Subject: Robotic barista kiosk

Hello,

We make coffee equipment and sell it through dealers. They are asking for a robotic barista kiosk: a six-axis collaborative arm working under a clear hood, on a cabinet with casters. It will stand in lobbies, stations and canteens and hand over a lidded drink with no staff present. We expect to sell 150 a year.

Dealers deliver through ordinary shop entrances. Please stay within 1,150 mm long, 1,050 mm wide and 2,000 mm high, and 300 kg dry. Two people will push it at rim height with up to 300 N. Many sites have only one 230 V, 16 A socket, so the rated input is 2,300 W. They have no water supply or drain, so it must carry at least 15 L of fresh water and its own waste. Spills and leaks must not reach mains parts.

Customers should see the arm from the front and both sides. Ordering, paying and pick-up must lie between 550 and 1,300 mm above the floor. Nobody may reach the moving arm, and the safety circuits should follow ISO 13849-1, category 3.

The arm carries 2 kg at its tool flange, gripper included. The flange follows ISO 9409-1-50-4-M6. The arm's foot takes four M6 screws on a 110 mm circle, to suit our service benches. Our cups are 115 mm tall, 53 mm across the foot and 80 mm across the rim; their lids are 84 mm.

A dealer's fitter must be able to repair a failed arm axis on site with hand tools.

The works cost should stay under €15,000. We have a general metalworking and assembly shop with cutting, forming, welding, machining and coating. Our regular suppliers cover castings, forgings, mouldings, printed parts, extrusions, glass, plastics, rubber, electronics and catalogue drives.

Regards,
Product management

The designer's answer:

**1. What sets the sizes**

Three cases govern. The arm stretches out level with 2 kg at its flange. Two people push the cabinet with 300 N. A customer puts a hand in the pick-up while the next drink is being made.

**2. Hand the drink over below the arm**

An opening in the hood at deck level is simplest. It loses because the pick-up point lies only 242 mm from the arm's base axis, well inside the arm's reach. I put the hatch in a front pod, 620 to 815 mm above the floor, and lower the cup 225 mm to it.

The lift works as an airlock. A shutter on the lift closes the hatch while the platform is up. A sliding cover closes the deck's hole while it is down. A light grid and a safety edge stop the moving parts if a hand enters.

**3. Stand the arm on the deck**

An arm hung from the roof would free deck space, but needs front posts that block the view. On the deck, only the two rear posts rise to the roof. The front pane wraps both front corners and ties the roof down.

The farthest cup stands 603 mm from the base axis. The fingers hold it 160 mm from axis 6, so that axis needs about 443 mm of its 600 mm reach (280 + 225 + 95).

**4. Three sizes of joint**

Estimated link masses are 2.4, 1.7, 1.1, 1.1 and 0.2 kg outward from the shoulder. With the payload at 0.635 m, the shoulder holds (2.56 + 2 × 0.635) × 9.81 ≈ 38 N m. The links' own moment, with estimated centres of mass, is 2.4 × 0.20 + 1.7 × 0.43 + 1.1 × 0.51 + 1.1 × 0.60 + 0.2 × 0.635 ≈ 2.56 kg m.

| Axis | Needed | Rated / peak |
|---|---|---|
| Base | acceleration only | 40 / 82 N m |
| Shoulder | 38 N m | 40 / 82 N m |
| Elbow | 16 N m | 24 / 54 N m |
| Wrist 1 | 3.9 N m | 8 / 28 N m |
| Wrist 2 | 2 N m | 8 / 28 N m |
| Wrist 3 | acceleration only, as cups stay upright | 8 / 28 N m |

One joint size throughout would simplify stock. But three size 20 gears at the wrists add 3 × 0.45 kg at 0.5 m or more. That is at least 6.6 N m, and takes the shoulder past its rating.

Each joint has a strain wave gear, a frameless motor, a brake and two encoder rings. At 135°/s, 40 N m is 94 W, from a 200 W motor. The shoulder brake holds 0.9 × 101 = 91 N m at the output.

At 82 N m, each of the eight M4 link screws must resist 82 / (8 × 0.024) = 427 N of slip. About 3.5 kN of preload at a friction of 0.15 gives 525 N. The eight M3 screws between flange and gear each see 82 / (8 × 0.031) = 331 N, so they need at least 2.2 kN of preload. Class 8.8 barely gives that in M3, so class 12.9 should be specified, which the parts list doesn't do yet. The gear supplier must confirm the crossed-roller bearing's moment rating.

**5. Make each drive a cartridge**

A drive built directly into its link saves a turned case, but must be rebuilt on site. I put motor, brake, gear and encoders in one unit. It enters its link from the output side and is held by the gear's screws. The fitter takes off the drive board and the next link, whose screws are reached through a window once any drive in the way is out, then exchanges the unit.

**6. Carry the loads in a welded frame**

A load-bearing skin loses because each 910 mm side has a 497 mm door. The frame is 40 × 40 × 2 mm S235 tube. The 300 N push gives each post 75 × 670 / 2 = 25 N m, or about 7 MPa.

The arm stands on a 12 mm plate across two rails 240 mm apart. Its 82 N m peak puts 342 N on each rail, again about 7 MPa. The 2 mm deck is clamped between foot and plate. It carries the stations and keeps water out, but takes none of the arm's bending.

**7. Small forces at the cup**

- Gripper: a full cup needs about 0.32 × 9.81 / (2 × 0.3) = 5 N a finger. Sponge pads take up its taper.
- Lift: about 2.4 kg moves, or 24 N, against 150 N rated.
- Deck cover: a 0.37 kg plate on a 15 N slide.
- Lid closer: an 80 N ram presses the lid over a fixed seat, so the arm never takes that force. The force a lid needs is to be tested.

**8. Keep water and mains apart**

A 20 L canister supplies water and a 15 L one takes the waste; every drain runs downhill. The mains supplies, switches and terminals sit in a steel box with a drip edge on its lid and a fixed top. Leads leave through its floor with drip loops.

One lid 495 mm tall would not pass the roughly 430 mm between the door's hinges. The lid is therefore split.

Two power pairs and a bus pair run through each joint's 8 mm tube, from one drive board to the next and finally to the tool port module. Hoses and wiring have separate holes in the deck, except at the cup and syrup tower, where syrup hoses and 24 V leads share one.

**9. Spend on bought units, not on tools**

Five die-casting dies at an assumed €20,000 each would add €667 a kiosk in the first year. The cost aim therefore decides for processes without dedicated dies.

- Arm links: A356 sand castings with 4 mm walls and machined seats.
- Arm covers: PA12, printed from nylon powder.
- Motor cases, flanges and shafts: turned.
- Cabinet panels: 1.5 mm DC01, laser-cut, folded or rolled, and coated.
- Wet parts: mostly 304, laser-cut or spun.
- Hood panes: 5 mm acrylic, bent hot at the corners. It has about half the density of glass.
- Bought: coffee machine, refrigerator, gears, motors, gripper, lift module, screen, supplies and safety devices.

**10. Assembly and service**

1. Build and run the joint cartridges; assemble the arm from its base outward.
2. Weld, drill and coat the frame; fit casters and floor.
3. Fit the electrical box, wired on the bench, then partition, lift and deck cover.
4. Fit the deck, its stations, the arm and the tanks.
5. Slide on the two cabinet shells; fit panes and roof.
6. Teach the stations; test earthing, interlocks and leaks.

Tanks come out through the side doors. The side panes swing open for cups and lids once the door below is open and the pane's bolt is drawn.

**11. Check against the brief**

- Size: met, 1,020 × 953 × 1,813 mm over locks and roof screws, against 1,150 × 1,050 × 2,000 mm.
- Mass: estimated at 250 kg of the 300 kg allowed, to be weighed.
- Push of 300 N: frame stress is low; rolling and tipping to be tested.
- Socket: met. Input: not yet shown, and still to be tested. Ratings add up to 1,450 + 60 + 600 + 200 = 2,310 W before supply losses, so without a limit 2,300 W would hold only if the peaks didn't coincide. The arm controller therefore caps the joints' power so that the 48 V supply gives at most 480 W. All joints at rated torque and full speed would take 548 W, so this may slow the arm. With both supplies at an assumed 88% efficiency, the whole input is 1,450 + 60 + (480 + 200) / 0.88 = 2,283 W, only 17 W under the limit. Below 680 / (2,300 − 1,510) = 86% efficiency it misses, so the supplies' real figures are needed before release, or a lower cap. The socket gives 3,680 W.
- Water: met, 20 L against 15 L. Waste: 15 L on board, with a float switch that reports a full tank, as the fresh water can exceed it. The software must then stop the water pump, which isn't shown yet.
- Spills: still to be tested. The floor kerb holds only 482 × 846 × 12 mm = 4.9 L, less than a full tank, so the rest runs over its rim and off the floor pan's open edges. The refrigerator therefore stands on 20 mm feet, which hold its body 20 − 12 = 8 mm above the rim. On 8 mm feet the body would start 4 mm below it. The coffee machine still stands flat on the deck, within reach of a spill, and needs feet or a sealed base.
- View: met through clear panes on three sides, though the console and the cup tower hide part of the low work area.
- Customer heights: met, from 620 mm at the hatch to about 1,150 mm at the screen's top, within 550 to 1,300 mm.
- Access to the arm and category 3: two-channel circuits with monitored contactors are provided; to be assessed and tested. The light grid's distance from the moving parts has yet to be worked out from their stopping times, to ISO 13855. It stands only 67 mm ahead of the shutter, which a hand at 2,000 mm/s crosses in about 33 ms; if the shutter takes longer to stop, the two must move apart.
- Payload: to be tested. The shoulder has only 2 N m of rated margin, on estimated masses. First weigh the links and redo the sum with acceleration; if it fails, the links must get lighter or the joint larger.
- Tool flange, arm foot and cup sizes: met, with four M6 threads on 50 mm, four M6 screws on 110 mm, an 84 mm dropper bore for the 80 mm rims and an 86 mm magazine bore for the 84 mm lids.
- Axis repair: to be tried with a fitter.
- Cost: not costed, so the €15,000 isn't shown; it takes quotes for the bought units and castings to settle it. Sand casting, printing, folded sheet and catalogue units serve it.

Some weak spots remain. The gripper's 140 N rating is unconfirmed, though the cup needs far less; its maker still has to vouch for it. The steam wand only purges; the coffee machine froths the milk. The arm's covers have no gaskets and claim no sealing rating; if a splash test wets the drive boards, gaskets must be added. Breaking the outer panels' edges is handwork that must enter the costing.

design.py (build123d, millimetres) builds the pieces and their assembly, and ends with product, the parts list, where each made piece names the folder of its shop programs. Its other words: bodies: what moves as one, the first standing still; joins: how the copies of a body hold; joints: a tree, each at 0 in the pose drawn; couples: gears, screws, belts and cables; cables: drawn only; order: each copy with the way it comes from, and how far; show: about six seconds of the product at work; yearly: how many are made in a year; spec: the ratings, loads, sizes and flows of such a product; drives: what moves each axis; tools: tool points with their payload. Part 1 of 6:

FILE: design.py
"""Robotic barista kiosk: a six-axis collaborative arm under a clear hood, on a cabinet with casters."""

import math
from collections import defaultdict
from dataclasses import dataclass
from functools import cache

from build123d import *
from build123d import SkipClean


# ---------------------------------------------------------------- sizes of the arm
SHOULDER_HEIGHT, UPPER_LEN, FORE_LEN = 223, 280, 225
WRIST_OUT, WRIST_NECK, WRIST_RIM = 59, 36, 38  # from the crossing of a wrist's axes to its output face, input face and back
SHOULDER_OUT, SHOULDER_NECK, SHOULDER_RIM = 76, 60, 51
BASE_OUT = SHOULDER_HEIGHT - SHOULDER_NECK
UPPER_IN, UPPER_OUT = 48, 79  # from the cover's seam to the faces of axes 2 and 3
FORE_IN, FORE_OUT, FORE_RIM = 45, 82, 41  # from the forearm's middle plane; axis 5 lies 118 beside axis 1
TOOL_FACE = 29  # 88 from axis 5
YAW, LEAN, RISE, TOOL_TURN = 6, 48, 38, -84
FOLD = LEAN + 90 - RISE

WALL, STOCK, SPOT, PRINT = 4, 1.5, 1.5, 20  # castings: wall, stock on seats and under screw heads, core prints
WEB, RING_DEPTH, LEAD = 6, 10, 0.5  # input flange, tapped ring behind a gear, lead-in chamfers
FLANGE_T, PILOT_D, PILOT_H, DOWEL_D, RING_SINK = 7, 20, 3, 3, 3.2  # output flange
SEAM, FIT = 3, 0.03  # gap between links; play of a pilot
DOWEL_PRESS = 0.02  # a through hole that keeps an m6 dowel is reamed so much under size
RACE_H, BRIM_T, CASE_FLANGE = 15.5, 2.5, 3.5  # gear's outer ring with the flexspline's brim; motor case
PLATE_T, CASE_BACK, END_TURN = 6, 7, 3.5
SHAFT_BORE, JOURNAL, CAM_SEAT, CAM_FLATS, MAGNET_SEAT, COLLAR = 12, 17, 16, 15, 19.5, 22  # motor shaft
BEARING_OD, BEARING_W, BEARING_LIP, TAIL_OD, TAIL_W = 26, 5, 23.5, 15, 4  # bearings 6803 and 6700
TUBE_BORE, TUBE_SEAT, TUBE_OD = 8, 10, 11  # cable tube
BRAKE_D, LARGE_BRAKE_D, BRAKE_H, SPACER_PCD, SPACER_ANGLES, LEAD_ANGLE, LEAD_D = 46, 58, 11, 38, (40, 140, 240), 10, 4  # the spacers' uneven steps clock the board
LONG_SPACER, READER_T, SHORT_SPACER, BOARD_T = 15, 2, 6, 1.6
BOARD_D, BOARD_HOLE, BOARD_FLAT, NOTCH_D, NOTCH_ANGLE = 58, 14, 21, 8, 20
SEAL_BODY, SEAL_LIP, SEAL_BEND = 1.7, 0.35, 0.2  # lip seals in the seams: only the thin lip rubs, with under 0.1 N m
COVER_T, COVER_GAP, COVER_SHIFT = 2.5, 0.3, 1.3
TONGUE_HEEL = 20.5  # from the barrel's axis to the 2 mm lands in which a wide tongue's flanks end
CLEAR = {3: 3.4, 4: 4.5, 5: 5.5, 6: 6.6}
PITCH = {3: 0.5, 4: 0.7, 5: 0.8, 6: 1}
HEAD = {3: 5.5, 4: 7, 5: 8.5, 6: 10}
TAP_DEPTH, DRILL_DEPTH, POST_THREAD, DOWEL_DEPTH = 7, 8, (14, 16), (7, 8)  # blind M3, blind M6, blind dowel hole


@dataclass(frozen=True)
class Joint:
    """One size of joint. z = 0 is the face of its output flange, and the drive lies below."""

    size: int
    barrel: float
    gear: float
    gear_len: float
    gear_screws: int
    ring: float
    ring_pcd: float
    ring_w: float
    ring_screws: int
    link_pcd: float
    link_screws: int
    link_m: int
    stator: float
    air_gap: float
    stack: float
    pitch_d = property(lambda j: 2.54 * j.size)
    race_r = property(lambda j: (j.ring_pcd + j.gear - 6) / 4)
    brim = property(lambda j: -FLANGE_T - j.gear_len)
    race_top = property(lambda j: j.brim + RACE_H)
    skirt_end = property(lambda j: j.race_top - 1.5)
    barrel_end = property(lambda j: j.skirt_end - SEAM)
    seat = property(lambda j: j.brim - CASE_FLANGE)
    ring_back = property(lambda j: j.seat - RING_DEPTH)
    skirt_bore = property(lambda j: j.gear + 1)
    way = property(lambda j: j.gear - 12)
    window = property(lambda j: j.link_pcd + HEAD[j.link_m] + 2.5)
    core_top = property(lambda j: j.brim - PLATE_T - 1 - END_TURN)
    floor = property(lambda j: j.core_top - j.stack - END_TURN - 1)
    back = property(lambda j: j.floor - CASE_BACK)
    tail = property(lambda j: j.back - BRAKE_H - 0.5)
    reader = property(lambda j: j.back - LONG_SPACER)
    board = property(lambda j: j.reader - READER_T - SHORT_SPACER)
    gear_holes = property(lambda j: circle_of(j.gear - 6, j.gear_screws, 180 / j.gear_screws))
    ring_holes = property(lambda j: circle_of(j.ring_pcd, j.ring_screws))
    link_holes = property(lambda j: circle_of(j.link_pcd, j.link_screws, 180 / j.link_screws))
    dowel = property(lambda j: [(j.link_pcd / 2, 0)])


J20 = Joint(20, barrel=96, gear=90, gear_len=26, gear_screws=8, ring=70, ring_pcd=62, ring_w=7.5, ring_screws=8, link_pcd=48, link_screws=8, link_m=4, stator=68, air_gap=38, stack=18)
J17 = Joint(17, barrel=86, gear=80, gear_len=24, gear_screws=8, ring=60, ring_pcd=54, ring_w=6.5, ring_screws=6, link_pcd=42, link_screws=6, link_m=4, stator=60, air_gap=34, stack=14)
J14 = Joint(14, barrel=70, gear=64, gear_len=22, gear_screws=6, ring=50, ring_pcd=44, ring_w=6, ring_screws=6, link_pcd=32, link_screws=6, link_m=3, stator=45, air_gap=26, stack=10)

FOOT_D, FOOT_H, FOOT_PCD, FOOT_SEAT, FOOT_DOWEL, SCALLOP_D = 130, 34, 110, 31, 5, 12
SOCKET_Z, SOCKET_M, SOCKET_FACE, PLUG_X = 20, 16, 64, 82
PLUG_TAIL, PLUG_HOLE, GROMMET_H, ARM_LEAD_D = 17, 32, 5, 8  # the plug passes its hole in the deck, which a split grommet then shuts
BEAM_ROWS = [(0, 47, 54), (70, 46, 49), (140, 44.8, 46), (210, 43.5, 47), (280, 42, 50)]  # x, half width, depth
BEAM_SIDE, CROWN, CROWN_R, TAB_Z = 14, 30, 28, 6
FORE_ROWS = [(0, 39), (60, 36.2), (130, 35), (FORE_LEN, 33)]  # x, radius
ELBOW_CAP_H, ELBOW_OPENING, ELBOW_PCD, ELBOW_RING, FORE_CAP_H = 16, 56, 68, 8, 10
SHORT_POST, LONG_POST = 14, 30  # spacers under the covers
TOOL_D, TOOL_T, TOOL_PCD, TOOL_RECESS, TOOL_RECESS_H, TOOL_DOWEL = 63, 9, 50, 31.5, 6.2, 6  # ISO 9409-1-50-4-M6
TOOL_POCKET, TOOL_SCREW_PCD, TOOL_SINK, ADAPTER_T, CENTRE_HOLE = 41, 54, 3.5, 8, 8
TOOL_PORT_Z, TOOL_PORT_M, TOOL_PORT_FACE, TOOL_PLUG_X, TOOL_PLUG_TAIL, GRIPPER_GLAND, GLAND_H = 11, 8, 34, 52, 13, (44, -18), 6  # M8 socket to IEC 61076-2-104 for the gripper's lead
GRIPPER_BACK, GRIPPER_FRONT, GRIPPER_W, GRIPPER_H = 30, 67, 55, 29
JAW_T, JAW_Y, JAW_STROKE, FINGER_H, FINGER_T, FINGER_HOLES = 8, 12, 13, 16, 6, (-4, 4)
CUP_X, CUP_R, PAD_T, SQUEEZE, WRAP, PAD_WRAP = 160, 35, 5, 3, 35, 33  # where the fingers hold a cup; pads of EPDM sponge take up the 1.8 of its taper

# ---------------------------------------------------------------- sizes of the kiosk
LENGTH, WIDTH, CORNER_R, SKIN_T = 910, 950, 140, 1.5
SKIN_BOTTOM, RIM, DECK, CEILING, TOP = 96, 880, 860, 1743, 1810
DOOR_HALF, END_HALF, GAP = 250, 223.5, 1.5
EDGE_BREAK, FASTENER_HOLE = 0.3, 15  # the outer panels' cut edges are broken; holes up to that size stay square for their nuts, screws and locks
PLATE, RIB_T, RIB_INNER = 2, 4, 356  # deck, floor pan and panels; ribs of the corner skins
SHELL_GAP, FLOAT_HOLE, WASHER_T = 2, 7, 1.6  # room for the shells as they slide on, and play for the screws between sheets and weldments
POST_PLAY, FOOT_PASS = 3, 10  # room in the deck round the rear posts, and round the arm's screws and dowels
KERB_W, KERB_H, KERB_Y, FLOOR_KERB, FLOOR_KERB_X, DECK_DRAIN = 4, 12, 431, (490, 854), -12, (-60, 140)  # kerbs keep a spill on the deck, which has a drain, and a leak under the rack
TUBE, TUBE_WALL, POST_X, POST_Y, DECK_RAIL_X = 40, 2, 418, 330, -115  # welded frame
CLINCH_HOLE, RIVET_HOLE, RIVET_LEN = 5.4, 6.1, 11  # for M4 clinch nuts in sheets and M4 rivet nuts in tubes
CASTER_X, CASTER_H, CASTER_PLATE, CASTER_HOLES, WHEEL_D, WHEEL_W, TRAIL = (-275, 375), 100, 8, 30, 75, 25, 26
FRAME_BOTTOM, FRAME_TOP = CASTER_H + CASTER_PLATE, DECK - PLATE
FLOOR = FRAME_BOTTOM + TUBE + PLATE
POST_CAP_T, LAMP_WIRE_Z = 6, (780, 1765)
POST_TOP = TOP - SKIN_T - POST_CAP_T
RAIL_HOLES, CROSS_HOLES, WALL_HOLES = (-300, 0, 300), (-200, 200), (930, 1240, 1670)
ARM_X, ARM_Y = 127, -228  # y
ARM_RAIL_X, ARM_PLATE_T, ARM_PLATE_W = 120, 12, 156
RETURN, END_RETURN, RETURN_Z, END_RETURN_Z, SKIN_BOLT_Z = 18, 25, (140, 836), (171, 805), (240, 736)
VENTS, VENT_Z, VENT_PITCH, VENT_H, VENT_ARC = 9, 143, 29, 15, (25, 52)
LOCK_X, LOCK_Z, LOCK_D, HINGE_X, HINGE_IN, HINGE_Z, DOOR_SWING = 205, 744, 12, 268, 8, (260, 716), 100
PANE_T, PANE_INSET, PANE_SEAM, GASKET_WALL, GASKET_H = 5, 7, 300, 2.5, 12
LOCK_LEN, LOCK_FLATS, CAM_T, CAM_WASHER = RETURN + 0.6, 10.6, 4, (3.2, 12, 2)  # two flats key the lock in its door; the cam passes behind the skin's return; its washer covers its square hole
FLAP_GAP, FLAP_Z, TONGUE_HALF, PANE_SWING = 3, (RIM + 4, CEILING - 4), 240, 80  # the side panes open for refilling
PIVOT_X, PIVOT_HOLES, PIVOT_T, SHOE_COLLAR, PANE_SWITCH_X = -285, (13, 27), 3, 5.5, 210
SHOE_SINK, SHOE_NOTCH = 2, (28, 34)  # the upper shoe sits in a notch, which leaves the pane room to grow between its pivots: depth; from the pivot to the ends of its ramp
FIN_X, FIN_DEPTH, FIN_FOOT, PANE_BOLT_D, PANE_BOLT_STROKE = 250, 30, 900, 8, 12  # clear fins stiffen the side panes, and a bolt from the ceiling drops into the front one
GRIP_X, GRIP_W = 130, 80  # finger notch in a side pane's tongue
RELEASE_D = 16  # a key cylinder on each pane lock stands flush in the roof, and draws the bolt without power
FIXING_D, FIXING_HOLE, ROOF_FIXING_Y, ROOF_FIXING_Z, CLEAT_W, CLEAT_T, CLEAT_Z = 18, 12, (-290, -100, 100, 290), 1772, 30, 3, 888  # the front pane ties the roof down to the frame
PANE_BOTTOM, PANE_TOP = DECK + GASKET_WALL, TOP - SKIN_T - GASKET_WALL
LAMP_X, LAMP_Y, LAMP_D, LAMP_HOLE, GRILLE, GRILLE_FIELD = (-285, 335), 190, 95, 70, (92, 240), (77, 208)
POD_X, HATCH_Y, HATCH_Z, HATCH, HATCH_RIM, HATCH_T = 530, -110, 718, (160, 195), 15, 10
POD_LINE = [(455, SKIN_BOTTOM), (482, SKIN_BOTTOM), (POD_X, 130), (POD_X, 838), (512, 857)]
CONSOLE_LINE = [(512, 859), (565, 890), (457, 1187)]  # the face leans 20 degrees
STRIP_X, STRIP_Z, STRIP_W = 500, (185, 810), 10
SCREEN, SCREEN_BEZEL, READER, READER_AT, STOP_AT = (360, 215), 20, (70, 100), (70, 740), (165, 740)
RESET_AT, UNLOCK_AT, INLET_AT, REAR_FAN_AT, PLUG_WINDOW, BUTTON_M = (165, 660), (165, 600), (160, 335), (20, 580), 80, 22  # y, z
BOX_HALF, BOX_Z, BOX_DEPTH, BOX_FLANGE, BOX_SEAL, ISOLATOR_AT = 283, (300, 795), 84, 17, (2, 3), (-342, 490)  # electrical box; its seal as fitted and free; x, z
LID_SPLIT, DRIP_EDGE, EAVES, BREAKER_WINDOW = 548, (16, 20), 10, (40, 48)  # the lid is in two halves, each of which leaves by a door; the upper one laps the lower: length, angle
LIFT_X, LIFT_STROKE, BRACKET_Z, BRACKET_T, BRACKET_HALF, GUSSET_Y = 338, 225, 595, 3, 40, 25
PLATFORM, PLATFORM_R, PLATFORM_T, PLATFORM_GAP, STEM_D, STEM_X, WIPER_HOLE = (112, 112), 20, 6, 2, 16, (-12, 25), 20
DECK_COVER_Z, DECK_COVER_LAP, DECK_COVER_STROKE = 852, 6, 130  # a cover slides under the deck's hole while the drink waits in the hatch
SLIDE_Y, SLIDE_Z, SLIDE_W, SLIDE_MOTOR, SLIDER_LEN, SLIDE_EARS, SLIDE_EAR_Z = (-22, 190), (814, 844), 28, 42, 30, (0, 160), 798  # the cover's drive
CHUTE_FLOOR, CHUTE_ROOF, CHUTE_TOP, CHUTE_HALF, UPSTAND = 618, 835.5, 850, 84, 10
SHUTTER_X, SHUTTER_TOP, SHUTTER_SLOT, TRIM, SAFETY_EDGE = 448, 813, 12, (7, 10), (16, 20)  # the shutter rises out of a slot toward a safety edge, and passes no fixed edge
GUIDE_W, GUIDE_BACK, GUIDE_GROOVE, GUIDE_Z, GUIDE_HOLES = 11.5, 9, (5, 8), (564, 814), (-75, 0, 75)  # both edges of the shutter run in grooves over its whole stroke: width, depth
SILL_FALL, SILL_LIP, SILL_DRAIN, SILL_SEAL = 4, 16, 57, (4, 6)  # the sill falls so many degrees to its drain; its seal as fitted and free
GRID_X, GRID_LEN, GRID_T = 515, 232, 14  # light grid over the hatch's whole height, ahead of the shutter
NEST_FOOT, NEST_RIM, NEST_H, NEST_DRAIN_D, NEST_DRAINS, SENSOR_M, SENSOR_LEN, SENSOR_H = 60, 84, 36, 6, ((0, -18), (0, 18)), 12, 28, 60  # nests centre a cup under the dropper and on the lift, and a sensor sees it there
DRAIN_D, DRAIN_WALL, SPIGOT_LEN, CHUTE_DRAIN, DRIP_TRAY, DRIP_X = 10, 1, 25, (395, 60), (172, 118, 20), -25
RACK_X, RACK_HALF, RACK_H, RACK_FOOT, RACK_PLAY = (-262, 245), 432, 25, 18, 4  # keeps tanks, bottles and refrigerator in their places
MODULE_Z, MODULE_W, MODULE_T, CARRIAGE_T, CARRIAGE_Z = (175, 610), 40, 30, 10, 550
PANEL_HALF, PANEL_FOOT, RAIL_Z, DIN_RAIL = 300, 30, 730, (540, 35, 7.5)
MACHINE_X, MACHINE_Y, MACHINE_SIZE, MACHINE_HEAD = -265, 10, (260, 320, 652), 357
TRAY_AT, TRAY_D, TRAY_Z, TRAY_RIM, TRAY_POST_D = (40, 0), 340, 912, 7, 70
RINSER_AT, RINSER_D, RINSER_H, JUG_D, JUG_H, WAND_D, WAND_Z, WAND_R = (-254, -300), (87, 77), 100, 52, 52, 6, 1205, 20
PLINTH_X, PLINTH_Y, PLINTH_H, TOWER_X, TOWER_HALF, TOWER_H, FEET = (-290, 95), (190, 410), 108, (-285, -65), 85, 248, 18
DROPPER_X, NOZZLE_X = -165, -85
MAGAZINE_AT, MAGAZINE_D, MAGAZINE_NECK, MAGAZINE_Z, LID_STACK = (338, -250), 93, 55, (52, 56, 149, 151, 262, 268), 130
CUP, CUP_RECESS, LID_D, LID_DOME = (53, 80, 115), 4, 84, 14  # a cup's foot, rim and height, and its lid
MAGAZINE_WALL, COLLAR_THREAD, FOLLOWER = 3.5, (90, 1, 6), (85, 36, 4)  # the collar screws off for refilling: diameter, pitch, length; the spring's follower: diameter, height, floor
LID_SPRING_D, LID_SPRING_WIRE, CLOSER_ARM_T, WAND_WALL, TRAY_BEND, SPUN_BEND = 76, 1.8, 6, 1, 6, 3
LID_SPRING_ROOM = 2.3  # a side, in the follower: the coils widen as they close
CLOSER_PAD_H, CLOSER_PAD_T, CLOSER_PAD_Z, CLOSER_PORT = 32, 14, 185, (386, 160)  # the pad seats a lid with 3 mm of the ram's stroke in hand, and the ram stops on its force
RAM_MOTOR, RAM_NOSE, RAM_D, RAM_STROKE, RAM_PITCH = (42, 46), (22, 48), 10, 40, 31  # the closer's ram, NEMA 17: across, long
SEAT_FOOT, SEAT_RIM, SEAT_H = 59, 72, 10  # the cup stands in this dish while its lid is pressed on
CLOSER_AT, CLOSER_TUBE, CLOSER_H, CLOSER_PAD, CLOSER_Z = (423, 120), 30, 368, (-48, 85), 240
DEVICES = {"Arm controller": (-150, 580, 200, 120, 55), "Arm supply": (-140, 420, 225, 124, 41), "Control supply": (140, 420, 159, 97, 30), "Computer": (165, 580, 150, 120, 45)}  # y, z, w, h, depth
DIN_DEVICES = {"Leakage breaker": (205, 36), "Heater contactor": (174, 18), "Terminal block": (131, 60), "IO module": (30, 110), "Lift driver": (-48, 35), "Hatch relay": (-82, 22.5), "Safety relay": (-110, 22.5),
               "Contactor": (-149, 45), "Second contactor": (-199, 45), "Inrush limiter": (-238, 22.5)}  # y, width
RAIL_Y = {name: y for name, (y, _) in DIN_DEVICES.items()}
SYRUP_Y, SYRUP_PUMP_Z, FILTER_Y, FILTER_Z, BOTTLE_X = (100, 180, 260), 640, 0, 560, 130
FRIDGE_AT, TANK_AT, BIN_AT, PUMP_AT = (-120, -230), (125, -270), (-130, 270), (110, -30)
FRIDGE, FRIDGE_Z, TANK, BOTTLE_D = (240, 368), (20, 472), (200, 290), 72  # the refrigerator's feet hold its body clear above the floor kerb's rim
MACHINE_PORT, LEAD_PORT, TOWER_PORT, DRIP_PORT = (-250, 10), (-250, 90), (-260, 245), (-60, 270)  # holes in the deck for hoses and leads
WIRE_PORT, SMALL_PORT, LARGE_PORT = 12, 30, 50
HIGH_PORT, LOW_PORT, DRAIN_PORT, STRIP_LEAD_Z = (100, 770), (-30, 210), (88, 535), 200  # y, z of such holes in the partition
BOX_PORTS = [(LARGE_PORT, (-352, -10)), (LARGE_PORT, (-352, 50)), (SMALL_PORT, (-340, 130))]  # in the electrical box's floor; the small one is for the mains

ADD, SUB = Mode.ADD, Mode.SUBTRACT
STANDING = (Align.CENTER, Align.CENTER, Align.MIN)
MIDDLE = [(0, 0)]


# ---------------------------------------------------------------- sketches and plain features
def polar(r, angle):
    return r * math.cos(math.radians(angle)), r * math.sin(math.radians(angle))


def circle_of(pcd, count, start=0):
    return [polar(pcd / 2, start + 360 * k / count) for k in range(count)]


def grid(xs, ys, about=(0, 0)):
    return [(about[0] + x, about[1] + y) for x in xs for y in ys]


def both(v):
    return -v, v


def chamfered(points):
    """A corner with a third number is broken by that much."""
    out = []
    for k, p in enumerate(points):
        here = Vector(*p[:2])
        near = [Vector(*points[(k + n) % len(points)][:2]) for n in (-1, 1)]
        out += [tuple(here + (q - here).normalized() * p[2])[:2] for q in near] if len(p) > 2 else [p]
    return out


def outline(points, plane=Plane.XZ, radii=None):
    """A closed sketch through the points; radii rounds the corners of those numbers."""
    with BuildSketch(plane) as sketch:
        Polygon(*chamfered(points), align=None)
        for k, radius in (radii or {}).items():
            fillet(sketch.vertices().sort_by_distance(points[k][:2])[0], radius)
    return sketch.sketch


def folded(points, t, plane=Plane.XY, radii=None):
    """The section of a folded sheet that lies to the left of the points; inside radii are t unless given."""
    ways = [(Vector(*b) - Vector(*a)).normalized() for a, b in zip(points, points[1:])]
    left = [Vector(-w.Y, w.X) for w in ways]
    mitres = [left[0], *((a + b) / (1 + a.dot(b)) for a, b in zip(left, left[1:])), left[-1]]
    other = [tuple(Vector(*p) + m * t)[:2] for p, m in zip(points, mitres)]
    corners = {}
    for k in range(1, len(points) - 1):
        r, turns_left = (radii or {}).get(k, t), ways[k - 1].cross(ways[k]).Z > 0
        corners[k], corners[-1 - k] = (r + t, r) if turns_left else (r, r + t)
    return outline([*points, *other[::-1]], plane, corners)


def rounded_box(w, h, r, plane=Plane.XY):
    with BuildSketch(plane) as sketch:
        RectangleRounded(w, h, r)
    return sketch.sketch


def plan(inset, z=0):
    """The kiosk's outline, so far inside its skin."""
    return rounded_box(LENGTH - 2 * inset, WIDTH - 2 * inset, CORNER_R - inset, Plane.XY.offset(z))


def rod(d, z0, z1, at=MIDDLE, mode=ADD):
    with Locations(*[(x, y, min(z0, z1)) for x, y in at]):
        Cylinder(d / 2, abs(z1 - z0), align=STANDING, mode=mode)


def bore(d, z0, z1, at=MIDDLE):
    rod(d, z0, z1, at, SUB)


def block(xs, ys, zs, mode=ADD):
    with Locations((min(xs), min(ys), min(zs))):
        Box(*(abs(b - a) for a, b in (xs, ys, zs)), align=Align.MIN, mode=mode)


def slab(w, h, r, z0, z1, at=MIDDLE, mode=ADD):
    for x, y in at:
        extrude(rounded_box(w, h, r, Plane((x, y, z0))), z1 - z0, mode=mode)


def hexagon(flats, z0, z1, mode=ADD):
    extrude(outline(circle_of(flats / math.cos(math.pi / 6), 6), Plane.XY.offset(z0)), z1 - z0, mode=mode)


def blind_thread(m, z, at, depth=TAP_DEPTH, drilled=DRILL_DEPTH, way=-1, mode=SUB):
    rod(m, z, z + way * depth, at, mode)
    rod(m - PITCH[m], z, z + way * drilled, at, mode)


def countersunk(m, z, depth, at=MIDDLE):
    """For ISO 10642, from the face at z downward."""
    bore(CLEAR[m], z + 1, z - depth, at)
    with Locations(*[(x, y, z - 1.12 * m) for x, y in at]):
        Cone(0, 1.12 * m + 1, 1.12 * m + 1, align=STANDING, mode=SUB)


def facing(origin, way, x=None):
    return Location(Plane(origin, x_dir=x, z_dir=way))


def band(d0, d1, z0, z1):
    return [(d0 / 2, z0), (d1 / 2, z0), (d1 / 2, z1), (d0 / 2, z1)]


def turned(*sections):
    with BuildPart() as part:
        for section in sections:
            revolve(outline(section), Axis.Z)
    return part.part


SPACER_HOLES, BRAKE_HOLES = [polar(SPACER_PCD / 2, angle) for angle in SPACER_ANGLES], circle_of(SPACER_PCD, 3, 60)
LEAD_HOLE, BOARD_NOTCH, ENCODER_PLUG = [polar(SPACER_PCD / 2, LEAD_ANGLE)], polar(BOARD_D / 2, NOTCH_ANGLE), (11.5, 3.5)
FOOT_HOLES, FOOT_DOWELS = circle_of(FOOT_PCD, 4, 45), circle_of(FOOT_PCD, 2, 90)
TOOL_HOLES, TOOL_SCREWS, TOOL_PIN = circle_of(TOOL_PCD, 4, 45), circle_of(TOOL_SCREW_PCD, 4, 22.5), [(TOOL_PCD / 2, 0)]
GRIPPER_HOLES, ELBOW_HOLES = grid(both(8), both(22)), circle_of(ELBOW_PCD, 3, 60)


# ---------------------------------------------------------------- made pieces of a joint
def output_flange_section(j):
    hole, pilot, rim = (TUBE_SEAT + FIT) / 2, (PILOT_D - FIT) / 2, min(j.ring / 2 + 2, j.gear / 2 - 6)  # the gear's screws pass the rim
    return [(hole, PILOT_H, 0.3), (pilot, PILOT_H, LEAD), (pilot, 0), (rim, 0, 0.3), (rim, -FLANGE_T - 1.5, 0.3), (j.ring / 2 + 0.01, -FLANGE_T - 1.5, 0.3), (j.ring / 2 + 0.01, -FLANGE_T), (hole, -FLANGE_T, 0.3)]


def output_flange(j):
    with BuildPart() as part:
        revolve(outline(output_flange_section(j)), Axis.Z)
        bore(CLEAR[3], 0, -FLANGE_T, j.ring_holes)
        bore(6, 0, -RING_SINK, j.ring_holes)
        bore(j.link_m, 0, -FLANGE_T, j.link_holes)
        bore(DOWEL_D - DOWEL_PRESS, 0, -FLANGE_T, j.dowel)
    return part.part


def motor_case_section(j):
    plate, stator, rim, skin = j.stator / 2 + 0.75, j.stator / 2 + 0.02, (j.gear - FIT) / 2, j.stator / 2 + 2.5
    step, spring = j.core_top - j.stack, j.floor - BEARING_W - 1
    return [(plate, j.brim, 0.3), (rim, j.brim, 0.3), (rim, j.seat, 0.7), (skin, j.seat), (skin, j.back, LEAD), (BEARING_LIP / 2, j.back), (BEARING_LIP / 2, spring), (BEARING_OD / 2 + 0.01, spring), (BEARING_OD / 2 + 0.01, j.floor, 0.3),
            (stator - 1.5, j.floor), (stator - 1.5, step), (stator, step), (stator, j.brim - PLATE_T, 0.3), (plate, j.brim - PLATE_T)]


def motor_case(j):
    with BuildPart() as part:
        revolve(outline(motor_case_section(j)), Axis.Z)
        bore(CLEAR[3], j.brim, j.seat, j.gear_holes)
        bore(3, j.floor, j.back, SPACER_HOLES + BRAKE_HOLES)
        bore(LEAD_D, j.floor, j.back, LEAD_HOLE)
    return part.part


def bearing_plate_section(j):
    rim, seat, lip = j.stator / 2 + 0.75 - FIT / 2, BEARING_OD / 2 + 0.01, j.brim - PLATE_T + BEARING_W  # a slip fit in the motor case, with retaining compound, and held down by the flexspline's brim
    return [(BEARING_LIP / 2, j.brim), (rim, j.brim, 0.3), (rim, j.brim - PLATE_T, 0.3), (seat, j.brim - PLATE_T, 0.3), (seat, lip), (BEARING_LIP / 2, lip)]


def motor_shaft_section(j):
    nose, cam, front, tail_seat = -FLANGE_T - 1, -FLANGE_T - j.ring_w - 1, j.brim - PLATE_T, j.tail + TAIL_W + 0.5
    journal, seat, relief = JOURNAL / 2, MAGNET_SEAT / 2, JOURNAL / 2 - 0.1
    return [(SHAFT_BORE / 2, nose), (CAM_SEAT / 2, nose, 0.3), (CAM_SEAT / 2, cam), (relief, cam), (relief, front + BEARING_W + 1), (journal, front + BEARING_W + 0.5), (journal, front), (seat, front), (seat, j.core_top + 2.5),
            (COLLAR / 2, j.core_top + 2.5), (COLLAR / 2, j.core_top), (seat, j.core_top), (seat, j.floor, 0.3), (journal, j.floor), (journal, j.tail, 0.3), (TAIL_OD / 2 + 0.01, j.tail, 0.2), (TAIL_OD / 2 + 0.01, tail_seat), (SHAFT_BORE / 2, tail_seat)]


def motor_shaft(j):
    with BuildPart() as part:
        revolve(outline(motor_shaft_section(j)), Axis.Z)
        for side in both(1):  # flats drive the wave generator
            block((side * CAM_FLATS / 2, side * JOURNAL), both(JOURNAL), (0, -FLANGE_T - j.ring_w - 1), SUB)
    return part.part


def cable_tube_section(j):
    seat, end, shoulder = TUBE_SEAT / 2, j.reader + 0.5, j.tail + TAIL_W + 0.5
    return [(TUBE_BORE / 2, PILOT_H, 0.3), (seat, PILOT_H, 0.3), (seat, -FLANGE_T), (TUBE_OD / 2, -FLANGE_T), (TUBE_OD / 2, shoulder), (seat, shoulder), (seat, end, 0.3), (TUBE_BORE / 2, end, 0.3)]


@cache
def make_output_flange_20():
    return output_flange(J20)


@cache
def make_motor_case_20():
    return motor_case(J20)


@cache
def make_bearing_plate_20():
    return turned(bearing_plate_section(J20))


@cache
def make_motor_shaft_20():
    return motor_shaft(J20)


@cache
def make_cable_tube_20():
    return turned(cable_tube_section(J20))


@cache
def make_output_flange_17():
    return output_flange(J17)


@cache
def make_motor_case_17():
    return motor_case(J17)


@cache
def make_bearing_plate_17():
    return turned(bearing_plate_section(J17))


@cache
def make_motor_shaft_17():
    return motor_shaft(J17)


@cache
def make_cable_tube_17():
    return turned(cable_tube_section(J17))


@cache
def make_output_flange_14():
    return output_flange(J14)


@cache
def make_motor_case_14():
    return motor_case(J14)


@cache
def make_bearing_plate_14():
    return turned(bearing_plate_section(J14))


@cache
def make_motor_shaft_14():
    return motor_shaft(J14)


@cache
def make_cable_tube_14():
    return turned(cable_tube_section(J14))


def mirrored(points):
    """A joint's points as its board has them, which lies with its top away from the motor."""
    return [(x, -y) for x, y in points]


@cache
def make_drive_board():
    with BuildPart() as part:
        rod(BOARD_D, 0, BOARD_T)
        block((-BOARD_D, -BOARD_FLAT), both(BOARD_D), (0, BOARD_T), SUB)  # the harness passes here
        bore(BOARD_HOLE, 0, BOARD_T)
        bore(NOTCH_D, 0, BOARD_T, mirrored([BOARD_NOTCH]))  # and the motor's and the brake's leads here
        bore(3.2, 0, BOARD_T, mirrored(SPACER_HOLES))
    return part.part


# ---------------------------------------------------------------- bought pieces of a joint
@cache
def make_circular_spline(j):
    with BuildPart() as part:
        revolve(outline(band(j.pitch_d + 0.6, j.ring, -FLANGE_T - j.ring_w, -FLANGE_T)), Axis.Z)
        bore(CLEAR[3], 0, j.brim, j.ring_holes)
    return part.part


@cache
def make_flexspline(j):
    r, top = j.pitch_d / 2, j.brim + BRIM_T
    with BuildPart() as part:
        revolve(outline([(r - 0.5, -FLANGE_T - 1), (r + 0.2, -FLANGE_T - 1), (r + 0.2, j.brim + 1.2), (j.stator / 2, j.brim + 1.2), (j.stator / 2, top), (j.gear / 2 - 0.02, top), (j.gear / 2 - 0.02, j.brim), (j.stator / 2, j.brim), (j.stator / 2, j.brim + 0.5), (r - 0.5, j.brim + 0.5)]), Axis.Z)
        bore(CLEAR[3], 0, j.brim, j.gear_holes)
    return part.part


@cache
def make_wave_generator(j):
    z = (-FLANGE_T - j.ring_w - 1, -FLANGE_T - 1)
    with BuildPart() as part:
        revolve(outline(band(CAM_SEAT + FIT, j.pitch_d - 1.2, *z)), Axis.Z)
        for side in both(1):
            block((side * (CAM_FLATS + 0.1) / 2, side * JOURNAL / 2), both(4), z)
        revolve(outline(band(j.pitch_d - 9, j.pitch_d - 4, z[1] - 1, z[1])), Axis.Z, mode=SUB)  # the flexible bearing's balls
    return part.part


def race_line(j, shift):
    """The line of the crossed rollers, upward."""
    r, z = j.race_r + shift, (j.race_top + j.brim + BRIM_T) / 2
    return [(r, z - 1.5), (r + 1.5, z), (r, z + 1.5)]


@cache
def make_inner_race(j):
    r, top, bottom = j.pitch_d / 2 + 1, -FLANGE_T - j.ring_w, j.brim + BRIM_T + 0.5
    with BuildPart() as part:
        revolve(outline([(r, top), (r, bottom), (j.race_r - 0.5, bottom), *race_line(j, -0.5), (j.race_r - 0.5, top)]), Axis.Z)
        bore(3, top, top - 8, j.ring_holes)
    return part.part


@cache
def make_outer_race(j):
    r, bottom = j.race_r - 0.45, j.brim + BRIM_T
    with BuildPart() as part:
        revolve(outline([(r, bottom), *race_line(j, -0.45), (r, j.race_top), (j.gear / 2 - 0.01, j.race_top, 0.3), (j.gear / 2 - 0.01, bottom)]), Axis.Z)
        bore(CLEAR[3], 0, j.brim, j.gear_holes)
    return part.part


@cache
def make_seam_ring(j):
    inner, race, outer, foot, tip = 0.99 * j.gear / 2, j.gear / 2, j.barrel / 2 - 0.4, j.barrel_end, j.skirt_end + SEAL_BEND  # free size: it is stretched over the race, and the next link bends its lip
    return turned([(inner, foot), (outer, foot), (outer, foot + SEAL_BODY), (race + 0.6, foot + SEAL_BODY), (outer, tip - SEAL_LIP), (outer, tip), (race, foot + SEAL_BODY + 0.1), (inner, foot + SEAL_BODY + 0.1)])


@cache
def make_stator(j):
    core = (j.core_top - j.stack, j.core_top)
    return turned(band(j.air_gap + 0.5, j.stator, *core), band(j.air_gap + 2, j.stator - 4, core[0] - END_TURN, core[1] + END_TURN))


@cache
def make_magnet_ring(j):
    return turned(band(MAGNET_SEAT + 0.04, j.air_gap - 0.5, j.core_top - j.stack, j.core_top))


@cache
def make_ring(d0, d1, width):
    return turned(band(d0, d1, 0, width))


@cache
def make_brake(d):
    with BuildPart() as part:
        revolve(outline(band(22, d, -BRAKE_H, 0)), Axis.Z)
        bore(30, -2, -4)
        bore(CLEAR[3], 0, -BRAKE_H, BRAKE_HOLES)
        for r in (SPACER_PCD / 2, SPACER_PCD / 2 + 2.5):
            bore(6.6, 0, -BRAKE_H, [polar(r, angle) for angle in (*SPACER_ANGLES, LEAD_ANGLE)])
    return part.part


@cache
def make_brake_disc():
    return turned(band(JOURNAL - 0.02, 21, -8, -0.5), band(20, 29, -3.9, -2.1))


@cache
def make_motor_encoder_ring():
    return turned([(JOURNAL / 2 + 0.02, 3.5), (10, 3.5), (10, 0), (14, 0), (14, -3), (JOURNAL / 2 + 0.02, -3)])


@cache
def make_output_encoder_ring():
    return turned([(TUBE_SEAT / 2 + 0.02, 0), (5.8, 0), (5.8, -0.6), (8, -0.6), (8, -3), (TUBE_SEAT / 2 + 0.02, -3)])


@cache
def make_encoder_reader():
    with BuildPart() as part:
        rod(32, 0, -READER_T)
        rod(9, 0, -READER_T, SPACER_HOLES)
        slab(3, 5, 0.3, -READER_T - 0.25, -READER_T, [ENCODER_PLUG])  # its pins stand in the board's socket, and are left off
        bore(TUBE_SEAT, 0, -READER_T)
        bore(3.2, 0, -READER_T, SPACER_HOLES)
    return part.part


@cache
def make_spacer(length):
    with BuildPart() as part:
        hexagon(5, 0, length)
        rod(3, -6, 0)
        bore(3, length, length - 5)
    return part.part


# ---------------------------------------------------------------- the links, sand-cast
def neck_frame(neck):
    """Where a T-shaped housing sits on the joint before it."""
    return facing((-neck, 0, 0), (1, 0, 0), (0, 0, 1))


def under(z):
    return facing((0, 0, z), (0, 0, -1), (1, 0, 0))


@cache
def gear_seat(j):
    """What is machined out of a link for its joint."""
    r = j.gear / 2
    with BuildPart() as part:
        revolve(outline([(0, 0), (r + LEAD, 0), (r + LEAD, j.barrel_end), (r, j.barrel_end - LEAD), (r, j.seat), (j.way / 2, j.seat), (j.way / 2, j.ring_back - STOCK - 1), (0, j.ring_back - STOCK - 1)]), Axis.Z)
        blind_thread(3, j.seat, j.gear_holes, mode=ADD)
    return part.part


@cache
def flange_seat(j, spot=True):
    """What is machined out of a link where it goes over the output flange before it."""
    r, pilot = j.skirt_bore / 2, PILOT_D / 2
    with BuildPart() as part:
        revolve(outline([(0, j.skirt_end), (r + LEAD, j.skirt_end), (r, j.skirt_end + LEAD), (r, 0), (pilot + LEAD, 0), (pilot, LEAD), (pilot, WEB), (0, WEB)]), Axis.Z)
        rod(CLEAR[j.link_m], 0, WEB, j.link_holes)
        rod(DOWEL_D + 0.03, 0, WEB, j.dowel)
        if spot:
            rod(j.window - 1, WEB, WEB + SPOT + 1)
    return part.part


def drive_room(j, end):
    """The core round a joint's motor, from its print down to end."""
    seat, way, room = j.gear / 2 - STOCK, j.way / 2 - STOCK, j.barrel / 2 - WALL
    return [(0, j.barrel_end + PRINT), (seat, j.barrel_end + PRINT), (seat, j.seat + STOCK), (way, j.seat + STOCK), (way, j.ring_back), (room, j.ring_back - room + way), (room, end), (0, end)]


def skirt_room(j):
    """The core of the skirt and the pilot hole."""
    r, hole = j.skirt_bore / 2 - STOCK, PILOT_D / 2 - STOCK
    return [(0, j.skirt_end - PRINT), (r, j.skirt_end - PRINT), (r, -STOCK), (hole, -STOCK), (hole, WEB + 2), (0, WEB + 2)]


@cache
def tee_body(j, out, neck, rim):
    r = j.barrel / 2
    with BuildPart() as part:
        rod(j.barrel, -rim, out + j.barrel_end)
        add(neck_frame(neck) * turned([(0, j.skirt_end), (r, j.skirt_end), (r, -4), (r - 3, neck), (0, neck)]))
        fillet(part.edges().filter_by(GeomType.BSPLINE), 2.5)
    return part.part


@cache
def tee_room(j, out, neck, rim):
    r, face = j.barrel / 2, WEB + SPOT
    with BuildPart() as side:
        with Locations(neck_frame(neck)):
            rod(j.barrel - 2 * WALL - 5, face, neck)
        block(both(2 * r), both(r), (out + j.ring_back - 1, out), SUB)
    with BuildPart() as part:
        add(Pos(0, 0, out) * turned(drive_room(j, -out - rim - PRINT)))
        with Locations(neck_frame(neck)):
            bore(j.window + 6, 0, face)
            rod(j.window, face, neck + r + PRINT)
        add(side.part)
        add(neck_frame(neck) * turned(skirt_room(j)))
    return part.part


def tee_housing(j, out, neck, rim):
    """A barrel for one joint, on a neck that the joint before turns; the neck's screws are driven through the window opposite."""
    with BuildPart() as part:
        add(tee_body(j, out, neck, rim))
        add(tee_room(j, out, neck, rim), mode=SUB)
        add(Pos(0, 0, out) * gear_seat(j), mode=SUB)
        add(neck_frame(neck) * flange_seat(j), mode=SUB)
    return part.part


SHOULDER, WRIST = (J20, SHOULDER_OUT, SHOULDER_NECK, SHOULDER_RIM), (J14, WRIST_OUT, WRIST_NECK, WRIST_RIM)


@cache
def make_shoulder_housing():
    return tee_housing(*SHOULDER)


@cache
def make_wrist_housing():
    return tee_housing(*WRIST)


@cache
def base_body():
    r, top = J20.barrel / 2, BASE_OUT + J20.barrel_end
    return turned_round([(0, 0), (FOOT_D / 2, 0), (FOOT_D / 2, FOOT_H), (r + 4, FOOT_H + 4), (r, FOOT_H + 50), (r, top), (0, top)], {2: 3, 3: 6, 4: 200})


def turned_round(points, radii):
    with BuildPart() as part:
        revolve(outline(points, radii=radii), Axis.Z)
    return part.part


@cache
def base_room():
    r, wide = J20.barrel / 2 - WALL, FOOT_D / 2 - WALL - 1
    with BuildPart() as part:
        revolve(outline([(0, -PRINT), (wide, -PRINT), (wide, FOOT_H - WALL), (r + 3, FOOT_H - 1), (r, FOOT_H + 50), (0, FOOT_H + 50)], radii={2: 3, 3: 8}), Axis.Z)
        bore(17, -PRINT, FOOT_H + 6, FOOT_HOLES)
        bore(14, -PRINT, FOOT_H + 6, FOOT_DOWELS)
        block((SOCKET_FACE - 7, FOOT_D), both(14), (-PRINT, FOOT_H), SUB)
        add(Pos(0, 0, BASE_OUT) * turned(drive_room(J20, FOOT_H + 50 - BASE_OUT)))
    return part.part


@cache
def make_arm_base():
    with BuildPart() as part:
        add(base_body())
        add(base_room(), mode=SUB)
        add(Pos(0, 0, BASE_OUT) * gear_seat(J20), mode=SUB)
        bore(CLEAR[6], 0, FOOT_SEAT, FOOT_HOLES)
        bore(SCALLOP_D, FOOT_SEAT, BASE_OUT, FOOT_HOLES)
        bore(FOOT_DOWEL + 0.03, 0, DOWEL_DEPTH[0], FOOT_DOWELS)
        bore(FOOT_DOWEL - 0.2, 0, DOWEL_DEPTH[1], FOOT_DOWELS)
        with Locations(facing((0, 0, SOCKET_Z), (1, 0, 0))):
            bore(SOCKET_M, SOCKET_FACE - 8, FOOT_D)
            bore(SOCKET_M + 6, SOCKET_FACE, FOOT_D)
    return part.part


def beam_section(x, half, depth, wall):
    with BuildSketch(Plane.YZ.offset(x)) as sketch:
        with BuildLine():
            Polyline((half - wall, BEAM_SIDE), (half - wall, wall), (wall - half, wall), (wall - half, BEAM_SIDE))
            EllipticalCenterArc((0, BEAM_SIDE), half - wall, depth - BEAM_SIDE - wall, start_angle=0, arc_size=180)
        make_face()
    return sketch.sketch


ELBOW_AXIS = [(UPPER_LEN, 0)]
TAB_SCREWS = [facing((x, side * (j.barrel / 2 - 0.2), TAB_Z), (0, side, 0)) for x, j in ((0, J20), (UPPER_LEN, J17)) for side in both(1)]


@cache
def upper_arm_body():
    with BuildPart() as part:
        loft([beam_section(*row, 0) for row in BEAM_ROWS])
        rod(J20.barrel, 0, UPPER_IN - J20.skirt_end)
        rod(J17.barrel, 0, UPPER_OUT + J17.barrel_end, ELBOW_AXIS)
    return part.part


@cache
def upper_arm_room():
    with BuildPart() as part:
        loft([beam_section(*row, WALL) for row in BEAM_ROWS])
        bore(J20.barrel, UPPER_IN - WEB - SPOT - 1, UPPER_OUT)
        bore(J17.barrel, UPPER_OUT + J17.ring_back - 8, UPPER_OUT, ELBOW_AXIS)
        rod(J20.barrel - 2 * WALL, -PRINT, UPPER_IN - WEB - SPOT)
        add(under(UPPER_IN) * turned(skirt_room(J20)))
        add(Pos(UPPER_LEN, 0, UPPER_OUT) * turned(drive_room(J17, -UPPER_OUT - PRINT)))
    return part.part


@cache
def make_upper_arm():
    with BuildPart() as part:
        add(upper_arm_body())
        add(upper_arm_room(), mode=SUB)
        add(under(UPPER_IN) * flange_seat(J20), mode=SUB)
        add(Pos(UPPER_LEN, 0, UPPER_OUT) * gear_seat(J17), mode=SUB)
        with Locations(*TAB_SCREWS):
            countersunk(3, 0, WALL + 1)
    return part.part


def fore_tube(wall):
    rows = [(x, r - wall) for x, r in FORE_ROWS]
    with BuildSketch(Plane.XZ) as sketch:
        with BuildLine():
            Spline(*rows)
            Polyline(rows[-1], (FORE_LEN, 0), (0, 0), rows[0])
        make_face()
    return sketch.sketch


@cache
def forearm_body():
    with BuildPart() as part:
        revolve(fore_tube(0), Axis.X)
        rod(J17.barrel, -FORE_RIM, FORE_IN - J17.skirt_end)
        rod(J14.barrel, -FORE_RIM, FORE_OUT + J14.barrel_end, [(FORE_LEN, 0)])
        fillet([e for e in part.edges().filter_by(GeomType.BSPLINE) if e.bounding_box().size.X < 60], 4)
    return part.part


@cache
def forearm_room():
    r, opening, ring = J17.barrel / 2 - WALL, ELBOW_OPENING / 2, ELBOW_RING - FORE_RIM
    with BuildPart() as part:
        revolve(fore_tube(WALL), Axis.X)
        bore(J17.barrel - 2, -FORE_RIM, ring - 0.5)
        revolve(outline([(0, -FORE_RIM - PRINT), (opening, -FORE_RIM - PRINT), (opening, ring), (r, ring), (r, FORE_IN - WEB - SPOT), (0, FORE_IN - WEB - SPOT)]), Axis.Z)
        add(under(FORE_IN) * turned(skirt_room(J17)))
        add(Pos(FORE_LEN, 0, FORE_OUT) * turned(drive_room(J14, -FORE_OUT - FORE_RIM - PRINT)))
    return part.part


@cache
def make_forearm():
    with BuildPart() as part:
        add(forearm_body())
        add(forearm_room(), mode=SUB)
        add(under(FORE_IN) * flange_seat(J17), mode=SUB)
        add(Pos(FORE_LEN, 0, FORE_OUT) * gear_seat(J14), mode=SUB)
        bore(3, -FORE_RIM, ELBOW_RING - FORE_RIM, ELBOW_HOLES)
    return part.part


# ---------------------------------------------------------------- the arm's covers, printed
def dome(r, z0, z1, radius):
    return turned_round([(0, z0), (r, z0), (r, z1), (0, z1)], {1: radius})


def cover_bosses(seat, top, at):
    """Screw bosses from a cap's crown at top up to what they sit on."""
    rod(9.5, top + 1, seat, at)
    bore(CLEAR[3], top, seat, at)
    bore(6.4, top - 1, seat - 2, at)


def post_top(j, out, post):
    return out + j.board - BOARD_T - post


def l_cover(j, out, neck, rim, cap, width, post, heel=0):
    """A cap over the drive board, with a tongue that runs along the barrel and shuts the window."""
    r, seam, top, reach = j.barrel / 2, -rim - COVER_GAP, -rim - cap, out + j.barrel_end - 2
    edge = min(cap - 1, 8)
    with BuildPart() as kept:
        extrude(outline([(-width / 2, top), (width / 2, top), (width / 2, reach), (-width / 2, reach)], Plane.YZ.offset(heel), {2: width / 2 - 1, 3: width / 2 - 1}), 2 * r)
        block(both(2 * r), both(2 * r), (top - 1, seam))
    with BuildPart() as part:
        add(Pos(COVER_SHIFT, 0, 0) * dome(r + COVER_SHIFT, top, reach + 1, edge))
        add(kept.part, mode=Mode.INTERSECT)
        bore(j.barrel + 2 * COVER_GAP, seam, out)
        add(dome(r - COVER_T, top + COVER_T, 0, edge - COVER_T), mode=SUB)
        cover_bosses(post_top(j, out, post), top, SPACER_HOLES)
    return part.part


@cache
def make_shoulder_cover():
    return l_cover(*SHOULDER, cap=12, width=76, post=LONG_POST)

@cache
def make_wrist_cover_a():
    return l_cover(*WRIST, cap=7, width=62, post=SHORT_POST, heel=TONGUE_HEEL)


@cache
def make_wrist_cover_b():
    return l_cover(*WRIST, cap=16, width=50, post=SHORT_POST)


def end_cap(d, seam, height, edge, seat, at):
    with BuildPart() as part:
        add(dome(d / 2, seam - height, seam, edge))
        add(dome(d / 2 - COVER_T, seam - height + COVER_T, seam, edge - COVER_T), mode=SUB)
        cover_bosses(seat, seam - height, at)
        add(dome(d / 2, seam - height, 0, edge), mode=Mode.INTERSECT)
    return part.part


@cache
def make_elbow_cap():
    return end_cap(J17.barrel, -FORE_RIM, ELBOW_CAP_H, ELBOW_CAP_H - 1, -FORE_RIM, ELBOW_HOLES)


@cache
def make_forearm_cap():
    return end_cap(J14.barrel, -FORE_RIM - COVER_GAP, FORE_CAP_H, FORE_CAP_H - 1, post_top(J14, FORE_OUT, LONG_POST), SPACER_HOLES)


@cache
def upper_cover_body(wall):
    a, b = J20.barrel / 2 - wall, J17.barrel / 2 - wall
    slope = 90 - math.degrees(math.asin((a - b) / UPPER_LEN))
    (ax, ay), (bx, by) = polar(a, slope), polar(b, slope)
    with BuildPart() as part:
        with BuildSketch():
            with BuildLine():
                ThreePointArc((ax, ay), (-a, 0), (ax, -ay))
                Line((ax, -ay), (UPPER_LEN + bx, -by))
                ThreePointArc((UPPER_LEN + bx, -by), (UPPER_LEN + b, 0), (UPPER_LEN + bx, by))
                Line((UPPER_LEN + bx, by), (ax, ay))
            make_face()
        extrude(amount=wall - CROWN)
        fillet(part.edges().group_by(Axis.Z)[0], CROWN_R - wall)
    return part.part


@cache
def make_upper_arm_cover():
    with BuildPart() as part:
        add(upper_cover_body(0))
        add(upper_cover_body(COVER_T), mode=SUB)
        for x in (70, 140, 210):  # ribs
            block((x - 1, x + 1), both(J20.barrel / 2), (-CROWN + 8, -CROWN + 1))
        add(upper_cover_body(0), mode=Mode.INTERSECT)
        for x, j in ((0, J20), (UPPER_LEN, J17)):  # tabs for the four inserts
            r = j.barrel / 2 - WALL - 0.2
            for side in both(1):
                block((x - 5, x + 5), (side * (r - 5), side * (r + WALL - 1.5)), (-6, 0))
                block((x - 5, x + 5), (side * (r - 5), side * (r - 0.3)), (0, TAB_Z + 4.5))
        with Locations(*TAB_SCREWS):
            bore(4, -WALL, -WALL - 6)
    return part.part


# ---------------------------------------------------------------- tool flange and gripper
TOOL_BODY_TOP = TOOL_FACE - TOOL_T
TOOL_PORT = facing((TOOL_PORT_FACE, 0, TOOL_PORT_Z), (1, 0, 0), (0, 1, 0))


def tool_body_section():
    r, skirt, pilot = J14.barrel / 2, J14.skirt_bore / 2, PILOT_D / 2
    return [(TOOL_POCKET / 2, TOOL_BODY_TOP, 0.3), (r, TOOL_BODY_TOP, 2), (r, J14.skirt_end, 0.3), (skirt, J14.skirt_end, LEAD), (skirt, 0), (pilot, 0, LEAD), (pilot, WEB), (TOOL_POCKET / 2, WEB)]


@cache
def make_tool_body():
    with BuildPart() as part:
        revolve(outline(tool_body_section()), Axis.Z)
        bore(CLEAR[3], 0, WEB, J14.link_holes)
        bore(DOWEL_D + 0.03, 0, WEB, J14.dowel)
        blind_thread(3, TOOL_BODY_TOP, TOOL_SCREWS, TAP_DEPTH + 1, DRILL_DEPTH + 1)
        with Locations(TOOL_PORT):
            bore(TOOL_PORT_M, 0, TOOL_POCKET / 2 - TOOL_PORT_FACE - 1)
            bore(TOOL_PORT_M + 4, 0, 2)
    return part.part


def tool_flange_section():
    spigot, floor = (TOOL_POCKET - FIT) / 2, TOOL_FACE - TOOL_RECESS_H
    return [(TOOL_RECESS / 2, TOOL_FACE, 1), (TOOL_D / 2, TOOL_FACE, 1), (TOOL_D / 2, TOOL_BODY_TOP, 0.3), (spigot, TOOL_BODY_TOP), (spigot, TOOL_BODY_TOP - 2, LEAD), (CENTRE_HOLE / 2, TOOL_BODY_TOP - 2), (CENTRE_HOLE / 2, floor), (TOOL_RECESS / 2, floor)]


@cache
def make_tool_flange():
    with BuildPart() as part:  # ISO 9409-1-50-4-M6
        revolve(outline(tool_flange_section()), Axis.Z)
        bore(6, TOOL_FACE, TOOL_BODY_TOP, TOOL_HOLES)
        bore(TOOL_DOWEL, TOOL_FACE, TOOL_BODY_TOP, TOOL_PIN)
        bore(CLEAR[3], TOOL_FACE, TOOL_BODY_TOP, TOOL_SCREWS)
        bore(6, TOOL_FACE, TOOL_FACE - TOOL_SINK, TOOL_SCREWS)
    return part.part


def gripper_adapter_section():
    spigot = (TOOL_RECESS - FIT) / 2
    return [(CENTRE_HOLE / 2, ADAPTER_T), (TOOL_D / 2, ADAPTER_T, 0.3), (TOOL_D / 2, 0, LEAD), (spigot, 0), (spigot, -4, LEAD), (CENTRE_HOLE / 2, -4)]


@cache
def make_gripper_adapter():
    with BuildPart() as part:
        revolve(outline(gripper_adapter_section()), Axis.Z)
        countersunk(6, ADAPTER_T, ADAPTER_T, TOOL_HOLES)
        bore(TOOL_DOWEL + 0.03, 0, ADAPTER_T, TOOL_PIN)
        bore(4, 0, ADAPTER_T, GRIPPER_HOLES)
    return part.part


@cache
def make_gripper():
    with BuildPart() as part:
        slab(GRIPPER_BACK + GRIPPER_FRONT, GRIPPER_W, 8, -GRIPPER_H / 2, GRIPPER_H / 2, [((GRIPPER_FRONT - GRIPPER_BACK) / 2, 0)])
        chamfer(part.edges().group_by(Axis.Z)[-1], 1.5)
        block((GRIPPER_FRONT - 14, GRIPPER_FRONT - 9), both(GRIPPER_W), both(8), SUB)  # the jaws' guide
        block((GRIPPER_FRONT - 10, GRIPPER_FRONT), both(GRIPPER_W), both(4), SUB)
        bore(CLEAR[4], *both(GRIPPER_H), GRIPPER_HOLES)
        bore(8, GRIPPER_H / 2 - 5, GRIPPER_H, GRIPPER_HOLES)
        rod(8, -GRIPPER_H / 2, -GRIPPER_H / 2 - GLAND_H, [GRIPPER_GLAND])  # where its lead leaves
    return part.part


@cache
def make_jaw():
    with BuildPart() as part:
        block((-13.95, -9.05), (-JAW_Y - JAW_STROKE - 2, 10), (0.5, 7.95))  # its rack, which passes the other jaw's
        block((-10, -8), both(6), (0.5, 3.95))
        block((-9, 1), both(6), both(3.95))
        block((0.2, JAW_T), both(6), both(FINGER_H / 2))
        with Locations(facing((0, 0, 0), (1, 0, 0), (0, 0, 1))):
            bore(3, JAW_T, 0.5, grid(FINGER_HOLES, [0]))
    return part.part


FINGER_ROOT = GRIPPER_FRONT + JAW_T


def finger_outline():
    inner, outer = CUP_R + PAD_T, CUP_R + PAD_T + FINGER_T
    on = lambda r, angle: (CUP_X + polar(r, angle)[0], polar(r, angle)[1] - SQUEEZE)
    with BuildSketch() as sketch:
        with BuildLine():
            Polyline(on(inner, 90 + WRAP), (FINGER_ROOT + FINGER_T, on(inner, 90 + WRAP)[1] - 3), (FINGER_ROOT + FINGER_T, JAW_Y - 6), (FINGER_ROOT, JAW_Y - 6), (FINGER_ROOT, on(inner, 90 + WRAP)[1] + 4), on(outer, 100))
            ThreePointArc(on(outer, 100), on(outer, 80), on(outer, 90 - WRAP))
            Line(on(outer, 90 - WRAP), on(inner, 90 - WRAP))
            ThreePointArc(on(inner, 90 - WRAP), on(inner, 90), on(inner, 90 + WRAP))
        make_face()
        fillet(sketch.vertices().sort_by_distance((FINGER_ROOT + FINGER_T, 25))[0], 5.5)
        fillet(sketch.vertices().sort_by_distance((FINGER_ROOT, 32))[0], 8)
    return sketch.sketch


@cache
def make_finger():
    with BuildPart() as part:
        extrude(finger_outline(), FINGER_H / 2, both=True)
        with Locations(facing((0, JAW_Y, 0), (1, 0, 0), (0, 0, 1))):
            bore(CLEAR[3], FINGER_ROOT, FINGER_ROOT + FINGER_T, grid(FINGER_HOLES, [0]))
    return part.part


@cache
def make_finger_pad():
    with BuildPart() as part:
        revolve(outline(band(2 * CUP_R, 2 * (CUP_R + PAD_T), *both(FINGER_H / 2)), Plane.XZ.rotated((0, 0, 90 - PAD_WRAP))), Axis.Z, 2 * PAD_WRAP)
    return part.part


@cache
def make_arm_socket():
    with BuildPart() as part:
        rod(SOCKET_M, -7, 0)
        hexagon(18, 0, 3)
        rod(12, 3, 9)
    return part.part


@cache
def make_arm_plug():
    with BuildPart() as part:
        rod(20, 3, PLUG_X - SOCKET_FACE + 7)
        fillet(part.edges().sort_by(Axis.Z)[-1], 5)
        with Locations(facing((0, 0, PLUG_X - SOCKET_FACE), (1, 0, 0))):
            rod(13, 0, PLUG_TAIL)
        bore(11.98, 3, 9)
    return part.part


@cache
def make_arm_grommet():
    r, lead_r = PLUG_HOLE / 2, ARM_LEAD_D / 2
    return turned([(lead_r, GROMMET_H), (r, GROMMET_H), (r + 3, 2), (r + 3, 0), (r, 0), (r, -PLATE), (r + 0.7, -PLATE), (r - 0.5, -PLATE - 3), (lead_r, -PLATE - 3)])


@cache
def make_tool_socket():
    with BuildPart() as part:
        rod(TOOL_PORT_M, -8, 0)
        hexagon(10, 0, 3)
        rod(7, 3, 9)
    return part.part


@cache
def make_tool_plug():
    with BuildPart() as part:
        rod(10, 3, TOOL_PLUG_X - TOOL_PORT_FACE + 5)
        fillet(part.edges().sort_by(Axis.Z)[-1], 1)
        with Locations(facing((0, 0, TOOL_PLUG_X - TOOL_PORT_FACE), (1, 0, 0))):
            rod(7, 0, TOOL_PLUG_TAIL)
        bore(6.98, 3, 9)
    return part.part


# ---------------------------------------------------------------- welded frame
HALF_L, HALF_W, HALF_TUBE = LENGTH / 2, WIDTH / 2, TUBE / 2
SIDE_RAIL_LEN, CROSS_RAIL_LEN = 2 * POST_X - TUBE, 2 * POST_Y - TUBE


def frame_tube(z0, z1, holes=()):
    """Square tube along z. Holes are (way out, z, diameter), through the one wall."""
    with BuildPart() as part:
        slab(TUBE, TUBE, 2 * TUBE_WALL, z0, z1)
        slab(TUBE - 2 * TUBE_WALL, TUBE - 2 * TUBE_WALL, TUBE_WALL, z0, z1, mode=SUB)
        for way, z, d in holes:
            with Locations(facing((0, 0, z), way)):
                bore(d, HALF_TUBE - TUBE_WALL - 1, HALF_TUBE)
    return part.part


def frame_post(*tube):
    """Its foot stays open under the cabinet, and the sawn edges there are broken at the bench."""
    with BuildPart() as part:
        add(frame_tube(*tube))
        chamfer(part.edges().group_by(Axis.Z)[0], EDGE_BREAK)
    return part.part


X, Y, Z = Vector(1, 0, 0), Vector(0, 1, 0), Vector(0, 0, 1)
FRONT_POST = (FRAME_BOTTOM, FRAME_TOP)
